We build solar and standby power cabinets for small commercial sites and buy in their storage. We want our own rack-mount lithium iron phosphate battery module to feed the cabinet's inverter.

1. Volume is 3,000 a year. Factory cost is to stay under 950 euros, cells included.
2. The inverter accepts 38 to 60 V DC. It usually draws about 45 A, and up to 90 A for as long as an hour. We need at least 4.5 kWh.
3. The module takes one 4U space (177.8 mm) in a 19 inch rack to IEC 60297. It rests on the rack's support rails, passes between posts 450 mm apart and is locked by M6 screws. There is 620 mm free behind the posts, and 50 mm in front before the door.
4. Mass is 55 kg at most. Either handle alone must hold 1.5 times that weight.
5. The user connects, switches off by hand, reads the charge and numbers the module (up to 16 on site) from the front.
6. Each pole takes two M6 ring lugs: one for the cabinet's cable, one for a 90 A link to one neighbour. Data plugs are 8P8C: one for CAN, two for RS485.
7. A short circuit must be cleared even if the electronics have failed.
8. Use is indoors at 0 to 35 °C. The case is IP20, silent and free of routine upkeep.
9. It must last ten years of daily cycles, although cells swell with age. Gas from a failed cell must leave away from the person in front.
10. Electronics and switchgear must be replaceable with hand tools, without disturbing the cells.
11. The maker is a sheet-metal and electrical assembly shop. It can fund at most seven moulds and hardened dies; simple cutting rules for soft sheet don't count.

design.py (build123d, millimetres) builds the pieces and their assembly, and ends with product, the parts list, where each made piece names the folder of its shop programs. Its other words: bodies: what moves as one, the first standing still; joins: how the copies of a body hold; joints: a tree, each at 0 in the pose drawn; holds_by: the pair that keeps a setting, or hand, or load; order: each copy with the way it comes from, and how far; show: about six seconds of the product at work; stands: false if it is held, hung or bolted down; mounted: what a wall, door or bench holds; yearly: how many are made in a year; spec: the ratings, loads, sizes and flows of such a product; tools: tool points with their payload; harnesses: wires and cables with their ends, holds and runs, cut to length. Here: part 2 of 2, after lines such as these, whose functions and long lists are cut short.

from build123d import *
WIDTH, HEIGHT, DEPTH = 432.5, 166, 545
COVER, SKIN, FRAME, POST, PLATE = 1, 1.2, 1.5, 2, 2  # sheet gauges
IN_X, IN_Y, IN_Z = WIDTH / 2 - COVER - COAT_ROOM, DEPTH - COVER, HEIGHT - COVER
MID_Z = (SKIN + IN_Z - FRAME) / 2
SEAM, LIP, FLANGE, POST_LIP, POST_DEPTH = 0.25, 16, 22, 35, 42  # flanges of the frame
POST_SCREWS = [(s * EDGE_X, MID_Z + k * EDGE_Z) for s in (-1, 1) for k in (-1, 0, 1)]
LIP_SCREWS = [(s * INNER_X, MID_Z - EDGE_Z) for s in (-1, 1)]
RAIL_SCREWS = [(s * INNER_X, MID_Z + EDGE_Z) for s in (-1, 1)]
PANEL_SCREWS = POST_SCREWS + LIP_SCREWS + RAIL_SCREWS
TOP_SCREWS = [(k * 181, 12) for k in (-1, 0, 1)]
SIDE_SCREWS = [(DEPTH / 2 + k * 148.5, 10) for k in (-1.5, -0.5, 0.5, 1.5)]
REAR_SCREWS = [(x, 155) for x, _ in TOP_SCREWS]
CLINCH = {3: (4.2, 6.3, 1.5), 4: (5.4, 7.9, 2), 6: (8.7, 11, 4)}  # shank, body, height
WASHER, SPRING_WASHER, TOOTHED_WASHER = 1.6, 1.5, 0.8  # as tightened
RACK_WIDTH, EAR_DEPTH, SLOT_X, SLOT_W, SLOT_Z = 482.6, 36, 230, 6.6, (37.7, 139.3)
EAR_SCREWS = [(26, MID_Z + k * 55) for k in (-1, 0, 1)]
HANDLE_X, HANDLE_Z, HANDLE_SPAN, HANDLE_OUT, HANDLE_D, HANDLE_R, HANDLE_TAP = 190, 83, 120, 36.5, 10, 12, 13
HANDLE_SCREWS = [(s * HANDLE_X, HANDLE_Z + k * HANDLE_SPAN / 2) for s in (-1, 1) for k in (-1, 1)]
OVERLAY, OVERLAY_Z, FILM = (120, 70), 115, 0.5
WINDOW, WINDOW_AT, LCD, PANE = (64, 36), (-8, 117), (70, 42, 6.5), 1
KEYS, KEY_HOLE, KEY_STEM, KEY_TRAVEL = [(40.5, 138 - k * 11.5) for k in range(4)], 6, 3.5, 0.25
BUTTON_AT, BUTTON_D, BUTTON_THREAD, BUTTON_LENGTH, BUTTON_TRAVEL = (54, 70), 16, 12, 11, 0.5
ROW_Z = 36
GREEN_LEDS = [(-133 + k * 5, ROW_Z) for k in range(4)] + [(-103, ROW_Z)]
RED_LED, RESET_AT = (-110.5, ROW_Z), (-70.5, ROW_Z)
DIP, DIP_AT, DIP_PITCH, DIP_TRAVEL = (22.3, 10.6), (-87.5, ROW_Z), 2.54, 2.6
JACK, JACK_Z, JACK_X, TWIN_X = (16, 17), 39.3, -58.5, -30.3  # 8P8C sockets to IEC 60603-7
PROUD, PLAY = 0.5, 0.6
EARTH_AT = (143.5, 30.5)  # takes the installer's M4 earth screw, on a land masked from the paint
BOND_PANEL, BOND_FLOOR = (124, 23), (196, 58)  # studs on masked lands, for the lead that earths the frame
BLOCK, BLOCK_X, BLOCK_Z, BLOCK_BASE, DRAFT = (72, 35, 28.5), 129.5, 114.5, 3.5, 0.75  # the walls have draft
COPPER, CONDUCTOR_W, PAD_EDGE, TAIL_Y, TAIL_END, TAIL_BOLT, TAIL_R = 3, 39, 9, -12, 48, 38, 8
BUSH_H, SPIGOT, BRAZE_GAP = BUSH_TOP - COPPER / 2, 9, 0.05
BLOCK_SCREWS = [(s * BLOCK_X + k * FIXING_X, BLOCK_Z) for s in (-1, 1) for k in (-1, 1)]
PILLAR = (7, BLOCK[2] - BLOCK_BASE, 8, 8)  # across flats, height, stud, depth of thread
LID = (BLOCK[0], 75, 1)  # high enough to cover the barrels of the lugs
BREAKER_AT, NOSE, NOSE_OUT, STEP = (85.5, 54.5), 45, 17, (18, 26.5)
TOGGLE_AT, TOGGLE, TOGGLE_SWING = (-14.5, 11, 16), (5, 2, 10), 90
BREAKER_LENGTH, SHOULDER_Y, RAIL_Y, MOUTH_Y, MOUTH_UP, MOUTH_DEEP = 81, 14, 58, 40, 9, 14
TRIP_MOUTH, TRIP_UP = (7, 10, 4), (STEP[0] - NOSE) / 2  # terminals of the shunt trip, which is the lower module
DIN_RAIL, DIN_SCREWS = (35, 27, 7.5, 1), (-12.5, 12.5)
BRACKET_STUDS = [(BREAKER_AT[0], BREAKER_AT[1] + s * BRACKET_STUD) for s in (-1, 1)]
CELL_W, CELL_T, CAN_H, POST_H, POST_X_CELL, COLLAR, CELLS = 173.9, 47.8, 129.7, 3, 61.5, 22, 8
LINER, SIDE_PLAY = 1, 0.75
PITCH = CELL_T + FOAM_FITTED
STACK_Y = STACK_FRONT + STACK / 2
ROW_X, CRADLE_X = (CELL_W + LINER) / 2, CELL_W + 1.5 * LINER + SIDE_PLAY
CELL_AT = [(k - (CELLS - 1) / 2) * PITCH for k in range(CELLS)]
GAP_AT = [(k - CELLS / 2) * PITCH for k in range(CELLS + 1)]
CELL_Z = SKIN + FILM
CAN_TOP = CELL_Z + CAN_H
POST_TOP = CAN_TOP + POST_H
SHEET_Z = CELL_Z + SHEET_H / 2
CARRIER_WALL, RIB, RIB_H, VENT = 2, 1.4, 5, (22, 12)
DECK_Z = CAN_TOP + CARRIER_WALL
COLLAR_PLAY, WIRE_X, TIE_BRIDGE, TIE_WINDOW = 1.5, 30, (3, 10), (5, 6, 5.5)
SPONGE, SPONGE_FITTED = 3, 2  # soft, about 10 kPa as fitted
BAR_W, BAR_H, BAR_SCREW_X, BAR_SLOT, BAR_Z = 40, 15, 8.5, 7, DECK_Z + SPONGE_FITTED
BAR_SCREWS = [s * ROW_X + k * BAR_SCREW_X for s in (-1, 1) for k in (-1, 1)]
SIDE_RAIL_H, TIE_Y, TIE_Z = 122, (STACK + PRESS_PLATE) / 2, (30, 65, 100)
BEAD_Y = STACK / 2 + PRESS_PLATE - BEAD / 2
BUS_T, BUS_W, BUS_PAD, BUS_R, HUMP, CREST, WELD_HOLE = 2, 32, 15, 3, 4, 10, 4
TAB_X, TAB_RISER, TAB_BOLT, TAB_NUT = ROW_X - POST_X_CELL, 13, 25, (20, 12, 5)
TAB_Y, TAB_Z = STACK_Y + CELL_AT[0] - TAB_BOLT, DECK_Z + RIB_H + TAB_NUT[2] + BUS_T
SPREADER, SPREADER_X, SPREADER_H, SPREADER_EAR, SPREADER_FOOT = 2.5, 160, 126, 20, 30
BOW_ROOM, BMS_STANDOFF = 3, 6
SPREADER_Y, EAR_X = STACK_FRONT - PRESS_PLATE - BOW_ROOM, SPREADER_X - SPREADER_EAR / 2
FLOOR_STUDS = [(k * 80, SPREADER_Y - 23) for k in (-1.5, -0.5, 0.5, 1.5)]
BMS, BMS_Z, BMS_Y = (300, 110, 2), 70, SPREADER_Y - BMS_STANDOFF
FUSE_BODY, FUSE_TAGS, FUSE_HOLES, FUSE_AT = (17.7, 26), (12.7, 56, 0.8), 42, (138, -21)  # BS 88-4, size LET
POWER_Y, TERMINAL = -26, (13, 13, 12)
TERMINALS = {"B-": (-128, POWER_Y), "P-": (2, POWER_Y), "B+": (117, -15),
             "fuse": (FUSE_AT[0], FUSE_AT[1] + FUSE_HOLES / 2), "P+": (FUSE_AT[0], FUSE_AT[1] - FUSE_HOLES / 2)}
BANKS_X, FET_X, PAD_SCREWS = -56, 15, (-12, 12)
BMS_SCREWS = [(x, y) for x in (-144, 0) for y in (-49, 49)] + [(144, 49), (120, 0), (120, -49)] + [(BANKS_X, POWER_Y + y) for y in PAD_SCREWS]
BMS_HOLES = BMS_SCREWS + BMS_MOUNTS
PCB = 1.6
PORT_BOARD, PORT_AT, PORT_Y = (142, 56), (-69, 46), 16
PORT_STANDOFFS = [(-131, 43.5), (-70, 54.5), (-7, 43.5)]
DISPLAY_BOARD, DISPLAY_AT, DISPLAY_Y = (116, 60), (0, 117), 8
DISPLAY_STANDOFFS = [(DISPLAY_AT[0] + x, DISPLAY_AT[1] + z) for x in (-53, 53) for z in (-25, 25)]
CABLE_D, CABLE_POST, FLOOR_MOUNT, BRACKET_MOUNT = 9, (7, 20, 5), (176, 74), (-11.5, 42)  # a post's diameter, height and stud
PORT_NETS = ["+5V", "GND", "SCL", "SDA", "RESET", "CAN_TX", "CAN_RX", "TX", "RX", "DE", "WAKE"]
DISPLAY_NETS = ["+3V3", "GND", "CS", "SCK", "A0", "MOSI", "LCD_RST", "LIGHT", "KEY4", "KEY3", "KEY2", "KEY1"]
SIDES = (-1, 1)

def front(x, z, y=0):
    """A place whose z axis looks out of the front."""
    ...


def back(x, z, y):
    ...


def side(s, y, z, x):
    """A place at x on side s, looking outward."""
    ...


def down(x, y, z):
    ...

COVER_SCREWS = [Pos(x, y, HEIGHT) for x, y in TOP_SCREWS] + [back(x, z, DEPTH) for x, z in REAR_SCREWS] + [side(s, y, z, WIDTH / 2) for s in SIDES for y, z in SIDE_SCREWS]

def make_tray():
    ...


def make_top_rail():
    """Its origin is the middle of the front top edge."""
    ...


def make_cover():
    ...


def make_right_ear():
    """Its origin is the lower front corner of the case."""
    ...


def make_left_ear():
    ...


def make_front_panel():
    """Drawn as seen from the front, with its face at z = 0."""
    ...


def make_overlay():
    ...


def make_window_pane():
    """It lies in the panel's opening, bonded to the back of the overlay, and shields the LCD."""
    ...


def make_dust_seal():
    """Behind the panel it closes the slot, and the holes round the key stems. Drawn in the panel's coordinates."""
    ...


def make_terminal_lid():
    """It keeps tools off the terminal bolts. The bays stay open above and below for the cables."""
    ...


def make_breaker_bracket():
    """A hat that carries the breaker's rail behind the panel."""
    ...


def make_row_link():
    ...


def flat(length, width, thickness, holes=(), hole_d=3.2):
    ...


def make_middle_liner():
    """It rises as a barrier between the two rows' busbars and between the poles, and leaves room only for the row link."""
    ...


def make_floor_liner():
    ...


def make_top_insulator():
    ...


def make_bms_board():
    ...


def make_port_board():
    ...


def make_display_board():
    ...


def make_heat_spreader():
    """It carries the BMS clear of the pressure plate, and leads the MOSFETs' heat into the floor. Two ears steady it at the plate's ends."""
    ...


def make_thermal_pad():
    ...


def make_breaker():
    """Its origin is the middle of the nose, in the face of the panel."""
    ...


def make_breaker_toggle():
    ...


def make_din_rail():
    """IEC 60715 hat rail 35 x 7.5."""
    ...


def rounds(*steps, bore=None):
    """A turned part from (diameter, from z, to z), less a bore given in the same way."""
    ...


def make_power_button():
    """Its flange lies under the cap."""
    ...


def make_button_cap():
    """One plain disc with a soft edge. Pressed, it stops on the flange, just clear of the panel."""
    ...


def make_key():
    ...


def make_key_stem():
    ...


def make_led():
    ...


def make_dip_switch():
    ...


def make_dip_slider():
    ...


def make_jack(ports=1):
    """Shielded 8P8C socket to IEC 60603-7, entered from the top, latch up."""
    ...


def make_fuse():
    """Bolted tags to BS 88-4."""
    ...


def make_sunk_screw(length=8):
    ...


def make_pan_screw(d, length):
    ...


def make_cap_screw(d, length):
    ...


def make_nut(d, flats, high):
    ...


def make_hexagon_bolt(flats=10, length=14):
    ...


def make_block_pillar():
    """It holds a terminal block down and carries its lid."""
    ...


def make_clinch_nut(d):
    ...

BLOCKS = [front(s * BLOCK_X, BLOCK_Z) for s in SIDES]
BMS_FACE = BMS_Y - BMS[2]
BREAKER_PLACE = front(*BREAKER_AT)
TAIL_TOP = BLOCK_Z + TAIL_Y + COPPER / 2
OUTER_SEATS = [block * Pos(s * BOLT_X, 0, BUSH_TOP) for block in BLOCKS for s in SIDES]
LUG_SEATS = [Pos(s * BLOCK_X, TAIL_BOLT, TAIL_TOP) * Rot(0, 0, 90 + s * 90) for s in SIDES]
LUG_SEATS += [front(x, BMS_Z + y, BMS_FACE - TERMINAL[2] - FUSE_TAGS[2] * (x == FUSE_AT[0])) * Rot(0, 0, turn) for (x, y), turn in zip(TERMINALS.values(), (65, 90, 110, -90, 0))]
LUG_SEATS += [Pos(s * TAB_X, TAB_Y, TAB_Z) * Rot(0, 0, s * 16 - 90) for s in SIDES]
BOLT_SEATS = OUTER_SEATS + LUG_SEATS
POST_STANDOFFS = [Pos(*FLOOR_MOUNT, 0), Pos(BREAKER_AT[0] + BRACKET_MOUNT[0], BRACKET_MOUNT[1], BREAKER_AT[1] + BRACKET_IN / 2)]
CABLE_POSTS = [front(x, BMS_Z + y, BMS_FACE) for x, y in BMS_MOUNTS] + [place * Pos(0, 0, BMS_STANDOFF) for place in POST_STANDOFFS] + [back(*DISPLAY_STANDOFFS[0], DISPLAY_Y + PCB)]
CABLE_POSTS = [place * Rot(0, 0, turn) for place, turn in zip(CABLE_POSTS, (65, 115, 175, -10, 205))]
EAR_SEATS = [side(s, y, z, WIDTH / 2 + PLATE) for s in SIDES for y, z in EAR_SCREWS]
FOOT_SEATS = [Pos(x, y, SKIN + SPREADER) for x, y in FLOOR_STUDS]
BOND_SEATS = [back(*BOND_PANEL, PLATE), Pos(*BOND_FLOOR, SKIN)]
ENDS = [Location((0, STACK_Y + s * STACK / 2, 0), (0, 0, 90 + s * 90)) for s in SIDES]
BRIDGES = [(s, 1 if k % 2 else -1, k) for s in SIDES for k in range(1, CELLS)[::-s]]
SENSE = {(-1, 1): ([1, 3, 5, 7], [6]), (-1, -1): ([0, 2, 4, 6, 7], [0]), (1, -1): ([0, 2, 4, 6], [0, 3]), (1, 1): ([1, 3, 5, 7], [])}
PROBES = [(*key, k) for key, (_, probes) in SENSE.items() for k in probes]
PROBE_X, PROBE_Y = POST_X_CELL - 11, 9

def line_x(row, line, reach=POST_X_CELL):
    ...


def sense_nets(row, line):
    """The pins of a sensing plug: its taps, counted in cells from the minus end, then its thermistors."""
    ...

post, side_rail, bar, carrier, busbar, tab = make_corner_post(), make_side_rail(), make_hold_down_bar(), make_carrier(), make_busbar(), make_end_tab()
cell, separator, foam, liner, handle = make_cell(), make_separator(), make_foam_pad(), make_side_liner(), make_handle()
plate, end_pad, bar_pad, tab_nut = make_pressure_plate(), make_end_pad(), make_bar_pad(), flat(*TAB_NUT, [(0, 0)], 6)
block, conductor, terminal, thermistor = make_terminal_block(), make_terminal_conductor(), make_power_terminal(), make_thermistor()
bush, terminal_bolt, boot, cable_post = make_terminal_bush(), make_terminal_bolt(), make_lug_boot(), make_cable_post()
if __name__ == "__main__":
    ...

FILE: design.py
    key, stem, led, slider = make_key(), make_key_stem(), make_led(), make_dip_slider()
    sunk, bolt, nut4, cap5, cap6 = make_sunk_screw(), make_hexagon_bolt(), make_nut(4, 7, 3.2), make_cap_screw(5, 12), make_cap_screw(6, 16)
    pan3, pan4, pan4_short = (make_pan_screw(*size) for size in ((3, 6), (4, 10), (4, 6)))
    clinch = {d: make_clinch_nut(d) for d in CLINCH}
    washer, spring_washer, toothed_washer = (rounds((d, 0, t), bore=(hole, 0, t)) for d, hole, t in ((12, 6.4, WASHER), (12, 6.4, SPRING_WASHER), (8, 4.3, TOOTHED_WASHER)))
    stud4 = rounds((4, 0, 10))
    pillar, lid = make_block_pillar(), make_terminal_lid()
    standoff, port_standoff, display_standoff = (rounds((4.2, 0, y), bore=(3, y - 6, y)) for y in (BMS_STANDOFF, PORT_Y, DISPLAY_Y))
    assembly = Compound(children=[
        Location() * make_tray(),  # Tray-1
        *[Location((s * IN_X, PLATE, MID_Z), (0, 90 - s * 90, 0)) * post for s in SIDES],  # Corner post
        Pos(0, PLATE, IN_Z) * make_top_rail(),  # Top rail-1
        *[Location((s * CRADLE_X, STACK_Y, SKIN), (0, 0, 90 - s * 90)) * side_rail for s in SIDES],  # Side rail
        *[end * Pos(0, 0, SKIN) * plate for end in ENDS],  # Pressure plate
        Location() * make_cover(),  # Cover-1
        Pos(-WIDTH / 2, 0, 0) * make_left_ear(),  # Left ear-1
        Pos(WIDTH / 2, 0, 0) * make_right_ear(),  # Right ear-1
        front(0, 0) * make_front_panel(),  # Front panel-1
        *[front(s * HANDLE_X, HANDLE_Z) * handle for s in SIDES],  # Handle
        front(0, OVERLAY_Z) * make_overlay(),  # Overlay-1
        front(*WINDOW_AT, PANE) * make_window_pane(),  # Window pane-1
        front(0, 0, PLATE) * make_dust_seal(),  # Dust seal-1
        BLOCKS[0] * block,  # Red terminal block-1
        BLOCKS[1] * block,  # Black terminal block-1
        *[place * conductor for place in BLOCKS],  # Terminal conductor
        *[seat * Pos(0, 0, -BUSH_H) * bush for seat in OUTER_SEATS],  # Terminal bush
        front(*BREAKER_AT, PLATE) * make_breaker_bracket(),  # Breaker bracket-1
        front(*BREAKER_AT, RAIL_Y) * make_din_rail(),  # DIN rail-1
        BREAKER_PLACE * make_breaker(),  # Breaker-1
        BREAKER_PLACE * Pos(TOGGLE_AT) * make_breaker_toggle(),  # Breaker toggle-1
        front(*BUTTON_AT) * make_power_button(),  # Power button-1
        front(*BUTTON_AT) * make_button_cap(),  # Button cap-1
        back(*BUTTON_AT, PLATE) * Rot(0, 0, 30) * make_nut(BUTTON_THREAD, 14, 2),  # Button nut-1
        Pos(0, STACK_Y, SKIN) * make_floor_liner(),  # Floor liner-1
        *[side(s, STACK_Y, SHEET_Z, CRADLE_X - LINER) * liner for s in SIDES],  # Side liner
        Location((-LINER / 2, STACK_Y, CELL_Z), (90, 90, 0)) * make_middle_liner(),  # Middle liner-1
        *[Location((s * ROW_X, STACK_Y + y, CELL_Z), (0, 0, 0 if k % 2 else 180)) * cell for s in SIDES for k, y in enumerate(CELL_AT)],  # Cell
        *[end * back(0, SHEET_Z, 0) * separator for end in ENDS],  # Separator
        *[end * back(s * ROW_X, SHEET_Z, FILM) * end_pad for end in ENDS for s in SIDES],  # End pad
        *[back(s * ROW_X, SHEET_Z, STACK_Y + y + CELL_T / 2) * foam for s in SIDES for y in CELL_AT[:-1]],  # Foam pad
        *[Location((s * ROW_X, STACK_Y, CAN_TOP), (0, 0, 90 - s * 90)) * carrier for s in SIDES],  # Carrier
        *[Pos(line_x(s, line), STACK_Y + GAP_AT[k], POST_TOP) * busbar for s, line, k in BRIDGES],  # Busbar
        Location((0, STACK_Y + CELL_AT[-1], POST_TOP), (0, 0, 90)) * make_row_link(),  # Row link-1
        *[Pos(s * TAB_X, STACK_Y + CELL_AT[0], POST_TOP) * tab for s in SIDES],  # End tab
        *[Pos(s * TAB_X, TAB_Y, DECK_Z + RIB_H) * tab_nut for s in SIDES],  # Tab nut
        *[Pos(s * ROW_X, STACK_Y, BAR_Z) * bar for s in SIDES],  # Hold-down bar
        *[Pos(s * ROW_X, STACK_Y, BAR_Z - SPONGE) * bar_pad for s in SIDES],  # Bar pad
        *[Pos(line_x(s, line, PROBE_X), STACK_Y + CELL_AT[k] + PROBE_Y, POST_TOP + BUS_T) * thermistor for s, line, k in PROBES],  # Thermistor
        Pos(0, STACK_Y - FLANGE / 2 - 2, IN_Z - FILM) * make_top_insulator(),  # Top insulator-1
        front(0, BMS_Z, BMS_Y) * make_bms_board(),  # BMS board-1
        *[front(x, BMS_Z + y, BMS_FACE) * terminal for x, y in TERMINALS.values()],  # Power terminal
        front(FUSE_AT[0], BMS_Z + FUSE_AT[1], BMS_FACE - TERMINAL[2]) * make_fuse(),  # Fuse-1
        Pos(0, SPREADER_Y, SKIN) * make_heat_spreader(),  # Heat spreader-1
        front(BANKS_X, BMS_Z + POWER_Y, SPREADER_Y - SPREADER) * make_thermal_pad(),  # Thermal pad-1
        front(*PORT_AT, PORT_Y + PCB) * make_port_board(),  # Port board-1
        front(JACK_X, JACK_Z, PORT_Y) * make_jack(),  # CAN socket-1
        front(TWIN_X, JACK_Z, PORT_Y) * make_jack(2),  # RS485 socket-1
        front(*DIP_AT, PORT_Y) * make_dip_switch(),  # Address switch-1
        *[front(DIP_AT[0] + (k - 3.5) * DIP_PITCH, ROW_Z - DIP_TRAVEL / 2, 2 - PROUD) * slider for k in range(8)],  # Address slider
        *[front(*at, PORT_Y) * led for at in GREEN_LEDS],  # Green LED
        front(*RED_LED, PORT_Y) * led,  # Red LED-1
        front(*DISPLAY_AT, DISPLAY_Y + PCB) * make_display_board(),  # Display board-1
        front(*WINDOW_AT, DISPLAY_Y) * flat(*LCD),  # LCD-1
        *[front(*at, DISPLAY_Y) * key for at in KEYS],  # Key
        *[front(*at, DISPLAY_Y) * stem for at in KEYS],  # Key stem
        *[back(x, z, PLATE + SKIN) * clinch[3] for x, z in LIP_SCREWS],  # Clinch nut M3
        *[front(x, z, IN_Y - SKIN) * clinch[3] for x, z in REAR_SCREWS],  # Clinch nut M3
        *[side(-s, y, z, SKIN - IN_X) * clinch[3] for s in SIDES for y, z in SIDE_SCREWS],  # Clinch nut M3
        *[back(x, z, PLATE + POST) * clinch[3] for x, z in POST_SCREWS],  # Clinch nut M3
        *[back(x, z, PLATE + FRAME) * clinch[3] for x, z in RAIL_SCREWS],  # Clinch nut M3
        *[down(x, y, IN_Z - FRAME) * clinch[3] for x, y in TOP_SCREWS],  # Clinch nut M3
        *[side(-s, y, z, POST - IN_X) * clinch[4] for s in SIDES for y, z in EAR_SCREWS],  # Clinch nut M4
        *[back(x, z, PLATE) * clinch[4] for x, z in BLOCK_SCREWS],  # Clinch nut M4
        *[back(BREAKER_AT[0], BREAKER_AT[1] + z, RAIL_Y + DIN_RAIL[2] + FRAME) * clinch[4] for z in DIN_SCREWS],  # Clinch nut M4
        back(*EARTH_AT, PLATE) * clinch[4],  # Earth nut-1
        *[down(s * BLOCK_X, TAIL_BOLT, TAIL_TOP - COPPER) * clinch[6] for s in SIDES],  # Clinch nut M6
        *[Pos(x, y, 0) * stud4 for x, y in FLOOR_STUDS],  # Floor stud
        *[place * stud4 for place in (back(*BOND_PANEL, 0), Pos(*BOND_FLOOR, 0))],  # Earth stud
        *[seat * toothed_washer for seat in EAR_SEATS + FOOT_SEATS + BOND_SEATS],  # Toothed washer
        *[seat * Pos(0, 0, TOOTHED_WASHER) * nut4 for seat in FOOT_SEATS],  # Floor nut
        *[seat * Pos(0, 0, TOOTHED_WASHER) * nut4 for seat in BOND_SEATS],  # Bonding nut
        *[back(x, z, 0) * stud4 for x, z in BRACKET_STUDS],  # Bracket stud
        *[back(x, z, PLATE + FRAME) * nut4 for x, z in BRACKET_STUDS],  # Bracket nut
        *[front(x, BMS_Z + y, SPREADER_Y) * standoff for x, y in BMS_HOLES],  # BMS standoff
        *[place * standoff for place in POST_STANDOFFS],  # Post standoff
        *[place * cable_post for place in CABLE_POSTS],  # Cable post
        *[back(x, z, 0) * port_standoff for x, z in PORT_STANDOFFS],  # Port standoff
        *[back(x, z, 0) * display_standoff for x, z in DISPLAY_STANDOFFS],  # Display standoff
        *[front(x, z) * sunk for x, z in PANEL_SCREWS],  # Case screw
        *[place * sunk for place in COVER_SCREWS],  # Case screw
        *[seat * Pos(0, 0, TOOTHED_WASHER) * pan4 for seat in EAR_SEATS],  # Ear screw
        *[front(x, z, -BLOCK_BASE) * pillar for x, z in BLOCK_SCREWS],  # Block pillar
        *[place * Pos(0, 0, BLOCK[2]) * lid for place in BLOCKS],  # Terminal lid
        *[front(x, z, -BLOCK[2] - LID[2]) * pan4_short for x, z in BLOCK_SCREWS],  # Lid screw
        *[front(BREAKER_AT[0], BREAKER_AT[1] + z, RAIL_Y + DIN_RAIL[2] - DIN_RAIL[3]) * pan4_short for z in DIN_SCREWS],  # Rail screw
        *[back(x, z, PLATE + POST) * cap5 for x, z in HANDLE_SCREWS],  # Handle screw
        *[side(s, STACK_Y + end * TIE_Y, SKIN + z, CRADLE_X + POST) * cap6 for end in SIDES for s in SIDES for z in TIE_Z],  # Plate screw
        *[Pos(x, STACK_Y + s * BEAD_Y, BAR_Z + FRAME) * pan4 for x in BAR_SCREWS for s in SIDES],  # Bar screw
        *[Pos(s * EAR_X, STACK_Y - BEAD_Y, BAR_Z + SPREADER) * pan4 for s in SIDES],  # Spreader screw
        *[front(x, BMS_Z + y, BMS_FACE) * pan3 for x, y in BMS_SCREWS],  # Board screw
        *[back(x, z, PORT_Y + PCB) * pan3 for x, z in PORT_STANDOFFS],  # Board screw
        *[back(x, z, DISPLAY_Y + PCB) * pan3 for x, z in DISPLAY_STANDOFFS[1:]],  # Board screw
        *[seat * washer for seat in BOLT_SEATS],  # Washer
        *[seat * Pos(0, 0, WASHER) * spring_washer for seat in BOLT_SEATS],  # Spring washer
        *[seat * Pos(0, 0, WASHER + SPRING_WASHER) * terminal_bolt for seat in OUTER_SEATS],  # Terminal bolt
        *[seat * Pos(0, 0, WASHER + SPRING_WASHER) * bolt for seat in LUG_SEATS],  # Lug bolt
        *[seat * boot for seat in LUG_SEATS],  # Lug boot
    ])


# ---------------------------------------------------------------- Product

def names(piece, first, last=None):
    """Copies first to last of a piece; with one number, so many from the first."""
    return [f"{piece}-{n}" for n in (range(first, last + 1) if last else range(1, first + 1))]


def made(name, material, finish):
    return {name: {"folder": name.lower().replace(" ", "_").replace("-", "_"), "material": material, "finish": finish}}


def thread(d, pitch, z0, z1, male=False):
    return {"male": male, "d": d, "pitch": pitch, "from": [0, 0, z0], "to": [0, 0, z1]}


def unit(bought, finish, material, grams, *threads, **more):
    return {"bought": bought, "finish": finish, "material": material, "grams": grams, **({"threads": list(threads)} if threads else {}), **more}


def put(copies, way, travel=20):
    return {"put": copies if isinstance(copies, list) else [copies], "from": way, "travel": travel}


def group(name, first, *steps):
    return {"group": name, "steps": [{"put": [first]}, *steps]}


def bolted(first, last, way, travel=20):
    """Washers, bolts and boots on lug seats first to last."""
    washers = [names(piece, len(OUTER_SEATS) + first, len(OUTER_SEATS) + last) for piece in ("Washer", "Spring washer")]
    return [put(copies, way, travel) for copies in (*washers, names("Lug bolt", first, last), names("Lug boot", first, last))]


ABOVE, BELOW, AHEAD, BEHIND, LEFT, RIGHT = [0, 0, 1], [0, 0, -1], [0, -1, 0], [0, 1, 0], [-1, 0, 0], [1, 0, 0]
STEEL, STRONG_STEEL, ALUMINIUM, BLACK, GREY = "steel DC01", "structural steel S355", "aluminium 5052-H32", "#34363a paint", "#4b4a45 paint"
M3, M4, M6 = (f"Clinch nut M{d}" for d in CLINCH)
BREAKER = "DC circuit breaker 125 A 80 V 10 kA, one pole, with 48 V shunt trip, for DIN rail"
BUTTON = "short-body push button switch 12 mm with a flat mushroom cap, 24 V 50 mA, with leads"
KEY = "tactile switch 6 x 6 x 9.5, 12 V 50 mA"
ADDRESS = "DIP switch 8-way on riser, 24 V 25 mA"

pieces = {
    **made("Tray", STEEL, BLACK), **made("Corner post", STRONG_STEEL, BLACK), **made("Top rail", STEEL, BLACK), **made("Side rail", STRONG_STEEL, BLACK),
    **made("Pressure plate", "aluminium 6061-T6", "aluminium"), **made("Cover", STEEL, BLACK),
    **made("Left ear", STEEL, GREY), **made("Right ear", STEEL, GREY), **made("Front panel", STEEL, GREY),
    **made("Handle", "mild steel S235", "satin chrome"), **made("Overlay", "PC", "#252321 plastic"),
    "Red terminal block": {"folder": "terminal_block", "material": "PA6-GF30 V0", "finish": "#cf2a2a plastic"},
    "Black terminal block": {"folder": "terminal_block", "material": "PA6-GF30 V0", "finish": "#151515 plastic"},
    **made("Window pane", "PC", "clear"), **made("Dust seal", "foam", "black foam"), **made("Terminal bush", "brass C360", "tin"),
    **made("Terminal lid", "PC V0", "clear"), **made("Terminal conductor", "copper ETP", "tin"), **made("Breaker bracket", STEEL, "zinc steel"), **made("Hold-down bar", ALUMINIUM, "aluminium"),
    **made("Carrier", "PC-ABS V0", "black plastic"), **made("Busbar", "aluminium 1350", "aluminium"), **made("Row link", "aluminium 1350", "aluminium"),
    **made("End tab", "aluminium 1350", "nickel"), **made("Middle liner", "PC V0", "#cfc87a plastic"),
    **made("Separator", "PC V0", "#cfc87a plastic"), **made("Side liner", "PC V0", "#cfc87a plastic"), **made("Floor liner", "PC V0", "#cfc87a plastic"),
    **made("Top insulator", "PC V0", "#cfc87a plastic"), **made("Foam pad", "foam", "black foam"), **made("Thermal pad", "silicone", "grey rubber"),
    **made("End pad", "foam", "black foam"), **made("Bar pad", "foam", "black foam"), **made("Heat spreader", ALUMINIUM, "aluminium"),
    **made("BMS board", "FR4", "green"), **made("Port board", "FR4", "green"), **made("Display board", "FR4", "green"),
    "Cell": unit("LiFePO4 prismatic cell 3.2 V 100 Ah, film-wrapped, with weld posts", "#1f62d0 plastic", "aluminium 3003-H14", 2200),
    "Breaker": unit(BREAKER, "#c4c5bf plastic", "PA6", 260),
    "Breaker toggle": unit(BREAKER, "#14501e plastic", "PA6", 1),
    "DIN rail": unit("DIN rail 35 x 7.5, slotted, 43 long", "zinc steel", "galvanised steel DX51D", 14),
    "Power button": unit(BUTTON, "#8e8d88 plastic", "PA6", 4, thread(BUTTON_THREAD, 0.75, -1, -BUTTON_LENGTH, True)),
    "Button cap": unit(BUTTON, "#8e8d88 plastic", "PA6", 0.5),
    "Button nut": unit("panel nut M12 x 0.75", "nickel", "brass C360", 1, thread(BUTTON_THREAD, 0.75, 0, 2)),
    "Key": unit(KEY, "black plastic", "PA6", 0.3), "Key stem": unit(KEY, "#55544f plastic", "PA6", 0.1),
    "LCD": unit("LCD module 128 x 64 with LED backlight, 3.3 V 0.15 W", "#7499c4 plastic", "glass", 28),
    "Address switch": unit(ADDRESS, "#dd3d3d plastic", "PBT-GF30", 4), "Address slider": unit(ADDRESS, "white plastic", "PBT-GF30", 0.02),
    "CAN socket": unit("RJ45 socket, shielded, vertical", "nickel", "brass C260", 4, inside="black plastic"),
    "RS485 socket": unit("RJ45 double socket, shielded, vertical", "nickel", "brass C260", 8, inside="black plastic"),
    "Green LED": unit("green LED 3 mm on spacer, 2 V 5 mA", "#12301a plastic", "PC", 0.3),
    "Red LED": unit("red LED 3 mm on spacer, 2 V 5 mA", "#8a1c1c plastic", "PC", 0.3),
    "Thermistor": unit("NTC thermistor 10 k, insulated, with leads", "black plastic", "cast epoxy", 0.2),
    "Power terminal": unit("PCB screw terminal M6, 150 A", "tin", "brass C360", 13, thread(6, 1, TERMINAL[2], 0)),
    "Fuse": unit("bolted fuse BS 88-4 LET, 160 A 150 V DC, breaks 10 kA", "white plastic", "porcelain", 25),
    "Tab nut": unit("rectangular plate nut M6, 20 x 12 x 5", "zinc steel", "steel", 8, thread(6, 1, TAB_NUT[2], 0)),
    "Spring washer": unit("heavy conical spring washer M6, 6.4 x 12 x 1.5, 1.9 high when free", "nickel", "spring steel", 1),
    "Toothed washer": unit("serrated lock washer DIN 6798 A, M4", "zinc steel", "spring steel", 0.1),
    "Port standoff": unit("blind self-clinching standoff M3 x 16", GREY, "steel", 1.5, thread(3, 0.5, PORT_Y, PORT_Y - 6)),
    "Display standoff": unit("blind self-clinching standoff M3 x 8", GREY, "steel", 0.6, thread(3, 0.5, DISPLAY_Y, DISPLAY_Y - 6)),
    "Case screw": unit("countersunk cross-recessed screw ISO 7046 M3 x 8", "blackened steel", "steel", 0.5, thread(3, 0.5, -1.3, -8, True)),
    **{f"Clinch nut M{d}": {"bought": f"CLINCH M{d}"} for d in CLINCH},
    "Earth nut": {"bought": "CLINCH M4"}, "BMS standoff": {"bought": "STANDOFF M3x6"}, "Post standoff": {"bought": "STANDOFF M3x6"},
    "Floor stud": {"bought": "STUD M4x10"}, "Floor nut": {"bought": "ISO4032 M4"}, "Earth stud": {"bought": "STUD M4x10", "finish": GREY}, "Bonding nut": {"bought": "ISO4032 M4"},
    "Bracket stud": {"bought": "STUD M4x10", "finish": GREY}, "Bracket nut": {"bought": "ISO4032 M4"},
    "Ear screw": {"bought": "ISO7045 M4x10", "finish": "blackened steel"}, "Lid screw": {"bought": "ISO7045 M4x6", "finish": "blackened steel"},
    "Rail screw": {"bought": "ISO7045 M4x6"}, "Handle screw": {"bought": "ISO4762 M5x12"}, "Plate screw": {"bought": "ISO4762 M6x16"},
    "Bar screw": {"bought": "ISO7045 M4x10"}, "Spreader screw": {"bought": "ISO7045 M4x10"}, "Board screw": {"bought": "ISO7045 M3x6"},
    "Washer": {"bought": "ISO7089 M6"}, "Lug bolt": {"bought": "ISO4017 M6x14", "finish": "nickel"},
    "Terminal bolt": unit("cross-recessed hexagon head screw M6 x 14, small head, 8 across flats", "nickel", "steel", 4, thread(6, 1, 0, -14, True)),
    "Lug boot": unit("insulating boot for an M6 ring lug and its bolt", "black rubber", "silicone", 1),
    "Block pillar": unit("hexagon standoff M4 x 25, 7 across flats, with M4 x 8 stud", "zinc steel", "steel", 8,
                         thread(4, 0.7, 0, -PILLAR[2], True), thread(4, 0.7, PILLAR[1], PILLAR[1] - PILLAR[3])),
    "Cable post": unit("nylon standoff cable-tie mount, 20 high, with M3 stud", "white plastic", "PA6", 1.5, thread(3, 0.5, 0, -CABLE_POST[2], True)),
}

# Self-clinching parts, by the sheet that they are pressed into and the side that they come from.
PRESSED = {
    "Tray-1": [(names(M3, 2), BEHIND), (names(M3, 3, 5), AHEAD), (names(M3, 6, 9), RIGHT), (names(M3, 10, 13), LEFT), (names("Floor stud", 4) + ["Earth stud-2", "Post standoff-1"], BELOW)],
    "Corner post-1": [(names(M3, 14, 16), BEHIND), (names(M4, 3), RIGHT)],
    "Corner post-2": [(names(M3, 17, 19), BEHIND), (names(M4, 4, 6), LEFT)],
    "Top rail-1": [(names(M3, 20, 21), BEHIND), (names(M3, 22, 24), BELOW)],
    "Heat spreader-1": [(names("BMS standoff", len(BMS_HOLES)), BEHIND)],
    "Front panel-1": [(names(M4, 7, 10) + ["Earth nut-1"], BEHIND), (["Earth stud-1"] + names("Bracket stud", 2) + names("Port standoff", 3) + names("Display standoff", 4), AHEAD)],
    "Breaker bracket-1": [(names(M4, 11, 12), BEHIND), (["Post standoff-2"], BELOW)],
    **{f"Terminal conductor-{n}": [([f"{M6}-{n}"], BELOW)] for n in (1, 2)},
}
PORT_PARTS = ["CAN socket-1", "RS485 socket-1", "Address switch-1", "Red LED-1", *names("Green LED", 5)]


def clinched(sheet, *steps):
    """A sheet with its nuts and studs, built aside."""
    return group(sheet[:-2].lower() + sheet[-2:].replace("-", " "), sheet, *[put(copies, way) for copies, way in PRESSED[sheet]], *steps)


def moulded_terminal(n, colour):
    """The bushes are brazed in and tinned with the conductor before the block is moulded round them; the tail gets its nut afterwards."""
    conductor = f"Terminal conductor-{n}"
    return group(f"terminal {n}", conductor, put(names("Terminal bush", 2 * n - 1, 2 * n), AHEAD), put(f"{colour} terminal block-1", AHEAD, 70), put(*PRESSED[conductor][0]))


def cell_name(row, k):
    return f"Cell-{(row > 0) * CELLS + k + 1}"


def pad_name(row, k):
    """The pad on the rear face of cell k."""
    return f"Foam pad-{(row > 0) * (CELLS - 1) + k + 1}"


def stacked(row):
    """Cell by cell from the rear, each with its pad stuck on: lowered ahead of its place and slid back."""
    padded = [group(f"padded {cell_name(row, k)}", cell_name(row, k), put(pad_name(row, k), BEHIND)) for k in reversed(range(CELLS - 1))]
    return padded + [{"put": [copy], "path": [[0, -30, 0], [0, 0, 180]]} for copy in (cell_name(row, CELLS - 1), *("@" + g["group"] for g in padded))]


def bar_on(row, line, k):
    """The conductor on the post of cell k."""
    if line < 0 and k in (0, CELLS - 1):
        return "Row link-1" if k else f"End tab-{1 + (row > 0)}"
    return next(f"Busbar-{n}" for n, bridge in enumerate(BRIDGES, 1) if bridge in ((row, line, k), (row, line, k + 1)))


# A self-clinching part is held by sheet that flows into its groove; the shank is drawn plain, at the size of the hole
joins = [[copy, sheet, "press"] for sheet, sets in PRESSED.items() for copies, _ in sets for copy in copies]
# Spot welds
joins += [[piece, "Tray-1", "weld"] for piece in (*names("Corner post", 2), *names("Side rail", 2))]
joins += [["Top rail-1", post, "weld"] for post in names("Corner post", 2)]
# Laser welds, whose heat stays in the post
joins += [[bar_on(row, line, k), cell_name(row, k), "weld"] for row in SIDES for line in SIDES for k in range(CELLS)]
# Brazed with silver, by torch
joins += [[f"Terminal bush-{n + 1}", f"Terminal conductor-{n // 2 + 1}", "solder"] for n in range(4)]
joins += [[f"Lug boot-{n}", f"Lug bolt-{n}", "press"] for n in range(1, len(LUG_SEATS) + 1)]  # pushed on by hand
joins += [[a, b, "glue"] for a, b in [("Floor liner-1", "Tray-1"), ("Middle liner-1", "Cell-1"), ("Top insulator-1", "Cover-1"), ("Overlay-1", "Front panel-1"), ("Thermal pad-1", "Heat spreader-1"),
                                      ("Window pane-1", "Overlay-1"), ("Dust seal-1", "Front panel-1")]]
joins += [[f"{a}-{n}", f"{b}-{n}", "glue"] for a, b in [("Side liner", "Side rail"), ("Separator", "Pressure plate"), ("Bar pad", "Hold-down bar")] for n in (1, 2)]
joins += [[f"End pad-{n + 1}", f"Separator-{n // 2 + 1}", "glue"] for n in range(4)]
joins += [[pad_name(row, k), cell_name(row, k), "glue"] for row in SIDES for k in range(CELLS - 1)]
joins += [[f"Thermistor-{n}", bar_on(*probe), "glue"] for n, probe in enumerate(PROBES, 1)]
joins += [[part, "Port board-1", "solder"] for part in PORT_PARTS] + [[part, "Display board-1", "solder"] for part in ("LCD-1", *names("Key", 4))]
joins += [[part, "BMS board-1", "solder"] for part in names("Power terminal", 5)]
joins += [[f"{colour} terminal block-1", insert, "overmould"] for n, colour in enumerate(("Red", "Black"), 1) for insert in (f"Terminal conductor-{n}", *names("Terminal bush", 2 * n - 1, 2 * n))]
joins += [["Breaker-1", "DIN rail-1", "snap"]]

order = [
    *[clinched(sheet) for sheet in ("Corner post-1", "Corner post-2", "Top rail-1", "Tray-1")], {"put": ["@tray 1"]},
    put(names("Side rail", 2), ABOVE, 180), put("@corner post 1", ABOVE, 40), put("@corner post 2", ABOVE, 40), put("@top rail 1", ABOVE, 30),
    put("Floor liner-1", ABOVE, 180), put(names("Side liner", 2), ABOVE, 180),
    *[group(f"plate {n}", f"Pressure plate-{n}", put(f"Separator-{n}", way), put(names("End pad", 2 * n - 1, 2 * n), way)) for n, way in ((1, BEHIND), (2, AHEAD))],
    {"put": ["@plate 2"], "path": [[0, 0, 180]]}, put(names("Plate screw", 7, 9), LEFT, 50), put(names("Plate screw", 10, 12), RIGHT, 50),
    *stacked(-1), {"put": ["Middle liner-1"], "path": [[20, 0, 0], [0, 0, 180]]}, *stacked(1),
    # A clamp over both plates pushes the front one straight home, and its screws go in from the open sides.
    {"put": ["@plate 1"], "path": [[0, -22, 0], [0, 0, 180]]}, put(names("Plate screw", 3), LEFT, 50), put(names("Plate screw", 4, 6), RIGHT, 50),
    *[group(f"bar {n}", f"Hold-down bar-{n}", put(f"Bar pad-{n}", BELOW)) for n in (1, 2)],
    put(names("Carrier", 2), ABOVE, 40), put("@bar 1", ABOVE, 40), put("@bar 2", ABOVE, 40), put(names("Bar screw", 8), ABOVE),
    put(names("Tab nut", 2), ABOVE, 40), put(names("Busbar", 14) + names("End tab", 2) + ["Row link-1"], ABOVE, 40), put(names("Thermistor", 4), ABOVE),
    clinched("Heat spreader-1", put("Thermal pad-1", AHEAD)), {"put": ["@heat spreader 1"], "path": [[0, 0, 12], [0, -25, 0], [0, 0, 160]]},
    put(names("Toothed washer", 7, 10), ABOVE), put(names("Floor nut", 4), ABOVE), put(names("Spreader screw", 2), ABOVE),
    group("bms", "BMS board-1", put(names("Power terminal", 5), AHEAD)),
    {"put": ["@bms"], "path": [[0, -25, 0], [0, 0, 160]]}, put(names("Board screw", 9) + names("Cable post", 2), AHEAD), put("Cable post-3", ABOVE), put("Fuse-1", AHEAD), *bolted(3, 6, AHEAD),
    *bolted(8, 8, ABOVE, 80),  # the BMS gets the cells' minus first, then the taps, and the plus last of all
    moulded_terminal(1, "Red"), moulded_terminal(2, "Black"),
    clinched("Breaker bracket-1", put("DIN rail-1", AHEAD, 70), put(names("Rail screw", 2), AHEAD), put(["Breaker-1", "Breaker toggle-1"], AHEAD, 70)),
    group("ports", "Port board-1", put(PORT_PARTS + names("Address slider", 8), AHEAD)),
    group("display", "Display board-1", put(["LCD-1", *names("Key", 4), *names("Key stem", 4)], AHEAD)),
    group("overlay", "Overlay-1", put("Window pane-1", BEHIND)),
    clinched("Front panel-1",
             *[{"put": [f"@terminal {n}"], "path": [[0, -10, 0], [0, 0, 5], [0, -50, 0]]} for n in (1, 2)], put(names("Block pillar", 4), AHEAD, 40),
             put("Toothed washer-11", BEHIND), put("Bonding nut-1", BEHIND),
             put(["Power button-1", "Button cap-1"], AHEAD), put("Button nut-1", BEHIND), put("@breaker bracket 1", BEHIND, 50), put(names("Bracket nut", 2), BEHIND),
             put("Dust seal-1", BEHIND), put("@ports", BEHIND, 30), put("@display", BEHIND, 30), put(names("Board screw", 10, 15) + ["Cable post-5"], BEHIND),
             put("Cable post-4", ABOVE), put("@overlay", AHEAD)),
    put("@front panel 1", AHEAD, 90), put(names("Case screw", 10), AHEAD), put(names("Handle", 2), AHEAD), put(names("Handle screw", 4), BEHIND, 50),
    put("Toothed washer-12", ABOVE), put("Bonding nut-2", ABOVE), *bolted(7, 7, AHEAD), *bolted(1, 2, ABOVE, 80), *bolted(9, 9, ABOVE, 80),
    group("cover", "Cover-1", put("Top insulator-1", BELOW, 170)),
    put("@cover", ABOVE, 180), put(names("Case screw", 11, 13), ABOVE), put(names("Case screw", 14, 16), BEHIND), put(names("Case screw", 17, 20), LEFT), put(names("Case screw", 21, 24), RIGHT),
    *[put(copies, LEFT) for copies in ("Left ear-1", names("Toothed washer", 3), names("Ear screw", 3))],
    *[put(copies, RIGHT) for copies in ("Right ear-1", names("Toothed washer", 4, 6), names("Ear screw", 4, 6))],
    *[put(names(piece, 4), AHEAD) for piece in ("Washer", "Spring washer", "Terminal bolt")],
    put(names("Terminal lid", 2), AHEAD), put(names("Lid screw", 4), AHEAD),
]


def sensing(row, line):
    taps, probes = SENSE[row, line]
    n, nets = list(SENSE).index((row, line)) + 1, sense_nets(row, line)
    x, z, top, inward = line_x(row, line, WIRE_X), DECK_Z + RIB_H + 3, POST_TOP + BUS_T, -row * line
    ties = sorted({0, *taps, *probes})
    # Each tap is crimped to a nickel tab, and the tab is welded to the busbar
    ends = {"plug": {"board": "BMS board-1", "ref": f"J{3 + n}", "after": "Lug bolt-8"},
            **{f"probe{k}": {"on": f"Thermistor-{PROBES.index((row, line, k)) + 1}", "by": "lead", "out": [inward, 0, 0],
                             "at": [line_x(row, line, PROBE_X - 4), STACK_Y + CELL_AT[k] + PROBE_Y, top + 1.25]} for k in probes},
            **{f"tap{k}": {"on": bar_on(row, line, k), "by": "weld", "at": [line_x(row, line, PROBE_X - 1), STACK_Y + CELL_AT[k], top], "out": [inward, 0, 1]} for k in taps}}
    runs = [{"via": ["plug", 88, [x, BMS_FACE - 24, DECK_Z - 3], [x, BMS_FACE - 8, z + 2], "tie0"], "cover": "sleeve"}]
    runs += [{"via": [f"tie{a}", (b - a) * PITCH, f"tie{b}"], "cover": "sleeve"} for a, b in zip(ties, ties[1:])]
    runs += [[f"tie{k}", 36, f"tap{k}"] for k in taps] + [[f"tie{k}", 42, f"probe{k}"] for k in probes]
    leads = [(f"tap{k}.1", "AWG24 red", 0.1) for k in taps] + [(f"probe{k}.{pin}", "AWG26 black", 0.001) for k in probes for pin in (1, 2)]
    return {"name": f"Sensing {n}", "after": "Board screw-1", "ends": ends, "runs": runs,
            "wires": [[net, f"plug.{pin}", *lead] for pin, (net, lead) in enumerate(zip(nets, leads), 1)],
            "holds": {f"tie{k}": {"tie": f"Carrier-{1 + (row > 0)}", "at": [x, STACK_Y + GAP_AT[k], z], "along": BEHIND} for k in ties}}


def lug(on, seat, size=6):
    return {"on": on, "by": f"ring M{size}", "at": list(seat.position), "out": list(seat.x_axis.direction), "row": list(seat.z_axis.direction)}


def clamp(s):
    return {"on": "Breaker-1", "by": "ferrule", "at": [BREAKER_AT[0] + s * (BREAKER_LENGTH / 2 - MOUTH_DEEP), MOUTH_Y, BREAKER_AT[1] + MOUTH_UP], "out": [s, 0, 0], "amps": 125, "mm2": 50}


def power_cable(net, colour, after, first, last, post, *way, closed="Handle screw-1", braid=0):
    """Its first end is made fast while it can be reached; its last end and the tie on its post as a rule when the panel is on."""
    tie = CABLE_POSTS[post - 1] * Pos(0, 0, CABLE_POST[1] + CABLE_D / 2 + braid)
    return {"name": f"Cable {net}", "after": after, "ends": {"a": first, "b": {**last, "after": closed}}, "runs": [{"via": ["a", *way, "b"], "cover": "braid"} if braid else ["a", *way, "b"]],
            "holds": {"tie": {"tie": f"Cable post-{post}", "at": list(tie.position), "along": list(tie.x_axis.direction), "after": closed}},
            "wires": [[net, "a.1", "b.1", f"25 mm2 silicone {colour}", 100]]}


def signal_lead(name, board, ref, nets, *way):
    return {"name": name, "after": "Case screw-1", "ends": {"bms": {"board": "BMS board-1", "ref": ref}, "panel": {"board": board, "ref": "J1"}},
            "runs": [{"via": ["bms", *way, "panel"], "cover": "braid"}],
            "wires": [[net, f"bms.{pin}", f"panel.{pin}", "AWG26 " + ("red" if pin == 1 else "black" if pin == 2 else "white"), 0.3 if pin < 3 else 0.01] for pin, net in enumerate(nets, 1)]}

harnesses = [
    *[sensing(*key) for key in SENSE],
    power_cable("B-", "black", "Fuse-1", lug("Power terminal-1", LUG_SEATS[2]), lug("End tab-1", LUG_SEATS[7]), 1, 59, "tie", 116, [-60, 68, 148], closed="Fuse-1"),
    # No fuse guards this one, so it wears a braided aramid sleeve against cuts
    power_cable("B+", "red", "Fuse-1", lug("Power terminal-3", LUG_SEATS[4]), lug("End tab-2", LUG_SEATS[8]), 2, 45.2, "tie", 116, [60, 68, 148], braid=0.5),
    power_cable("P+", "red", "Breaker-1", clamp(1), lug("Fuse-1", LUG_SEATS[6]), 3, 145, [172, 41, 62], [198, 57, 47], "tie", 27.3),
    power_cable("OUT+", "red", "Breaker-1", clamp(-1), lug(f"{M6}-1", LUG_SEATS[0]), 5, 116, "tie", 71),
    power_cable("P-", "black", "Fuse-1", lug("Power terminal-2", LUG_SEATS[3]), lug(f"{M6}-2", LUG_SEATS[1]), 4, 111, [14, 64, 90], "tie", 45),
    signal_lead("Port lead", "Port board-1", "J8", PORT_NETS, 125, [-30, 62, 100], [-65, 58, 66]),
    signal_lead("Display lead", "Display board-1", "J9", DISPLAY_NETS, 100, [22, 50, 126]),
    {"name": "Earth lead", "after": "Block pillar-1", "runs": [["panel", 80, "frame"]], "wires": [["PE", "panel.1", "frame.1", "6 mm2 green-yellow"]],
     "ends": {"panel": lug("Earth stud-1", BOND_SEATS[0], 4), "frame": {**lug("Earth stud-2", BOND_SEATS[1] * Rot(0, 0, 217), 4), "after": "Handle screw-1"}}},
    {"name": "Trip lead", "after": "Breaker-1", "runs": [["coil", 70, "bms"]],
     "ends": {"coil": {"on": "Breaker-1", "by": "ferrule", "at": [BREAKER_AT[0] - BREAKER_LENGTH / 2 + TRIP_MOUTH[0], MOUTH_Y, BREAKER_AT[1] + TRIP_UP], "out": LEFT, "row": ABOVE, "pitch": 5},
              "bms": {"board": "BMS board-1", "ref": "J10", "after": "Case screw-1"}},
     "wires": [["COIL+", "bms.1", "coil.1", "AWG22 red", 1], ["COIL-", "bms.2", "coil.2", "AWG22 black", 1]]},
    {"name": "Button lead", "after": "Board screw-10",
     "ends": {"board": {"board": "Port board-1", "ref": "J2"}, "switch": {"on": "Power button-1", "by": "lead", "at": [BUTTON_AT[0] - 4, BUTTON_LENGTH + 0.8, BUTTON_AT[1]], "out": LEFT, "row": ABOVE}},
     "runs": [["board", 75, [6, 34, 68], "switch"]], "wires": [["WAKE", "board.1", "switch.1", "AWG26 white", 0.001], ["GND", "board.2", "switch.2", "AWG26 black", 0.001]]},
]

product = {
    "name": "Rack-mount LiFePO4 battery module 51.2 V 100 Ah",
    "yearly": 3000,
    "pieces": pieces,
    "bodies": {"case": ["Tray-1"], "toggle": ["Breaker toggle-1"], "button": ["Button cap-1"],
               **{f"key {n}": [f"Key stem-{n}"] for n in range(1, 5)}, **{f"address {n}": [f"Address slider-{n}"] for n in range(1, 9)}},
    "joins": joins,
    "joints": [
        {"name": "breaker", "type": "hinge", "on": "case", "moves": "toggle", "at": list((BREAKER_PLACE * Pos(TOGGLE_AT)).position), "axis": ABOVE, "range": [0, TOGGLE_SWING], "holds_by": ["Breaker toggle-1", "Breaker-1"]},
        {"name": "power", "type": "slide", "on": "case", "moves": "button", "at": [BUTTON_AT[0], 0, BUTTON_AT[1]], "axis": BEHIND, "range": [0, BUTTON_TRAVEL]},
        *[{"name": f"key {n}", "type": "slide", "on": "case", "moves": f"key {n}", "at": [x, DISPLAY_Y - 3, z], "axis": BEHIND, "range": [0, KEY_TRAVEL]} for n, (x, z) in enumerate(KEYS, 1)],
        *[{"name": f"address {n}", "type": "slide", "on": "case", "moves": f"address {n}", "at": [DIP_AT[0] + (n - 4.5) * DIP_PITCH, 0, ROW_Z], "axis": ABOVE, "range": [0, DIP_TRAVEL],
           "holds_by": [f"Address slider-{n}", "Address switch-1"]} for n in range(1, 9)],
    ],
    "order": order,
    "harnesses": harnesses,
    "stands": False, "mounted": ["Left ear-1", "Right ear-1"],  # its weight rests on the rack's support rails
    # The loss is at 100 A, and 10 kA is what the breaker clears; the cells can drive about 4 kA.
    # IP20 holds for the case: the terminal bays are open above and below, at under 60 V
    "spec": {"size": [RACK_WIDTH, None, HEIGHT], "grams": 49700, "volts": 51.2, "amps": 100, "hz": 0, "ka": 10, "watts_lost": 140, "cooling": "AN", "ip": "IP20",
             "mates": [["Left ear-1", "rack 19"], ["Right ear-1", "rack 19"], ["DIN rail-1", "DIN rail"], ["Breaker-1", "DIN foot"],
                       *[[f"Terminal bolt-{n}", "stud M6"] for n in range(1, 5)]],
             "swap": {"pull": AHEAD, "grip": "Handle-1", "release": "rack screws", "live": False, "tools": True},
             "loads": [{"on": f"Handle-{n}", "newtons": 920, "way": AHEAD} for n in (1, 2)] + [{"on": "Pressure plate-1", "newtons": 6000, "way": AHEAD}]},
    "show": [{"move": {"breaker": TOGGLE_SWING}, "seconds": 0.7}, {"move": {"address 1": DIP_TRAVEL}, "seconds": 0.6}, {"move": {"breaker": 0}, "seconds": 0.7},
             {"move": {"power": BUTTON_TRAVEL}, "seconds": 0.4}, {"move": {"power": 0}, "seconds": 0.3}, {"light": True, "seconds": 2},
             {"move": {"key 4": KEY_TRAVEL}, "seconds": 0.4}, {"move": {"key 4": 0}, "seconds": 0.4}],
}
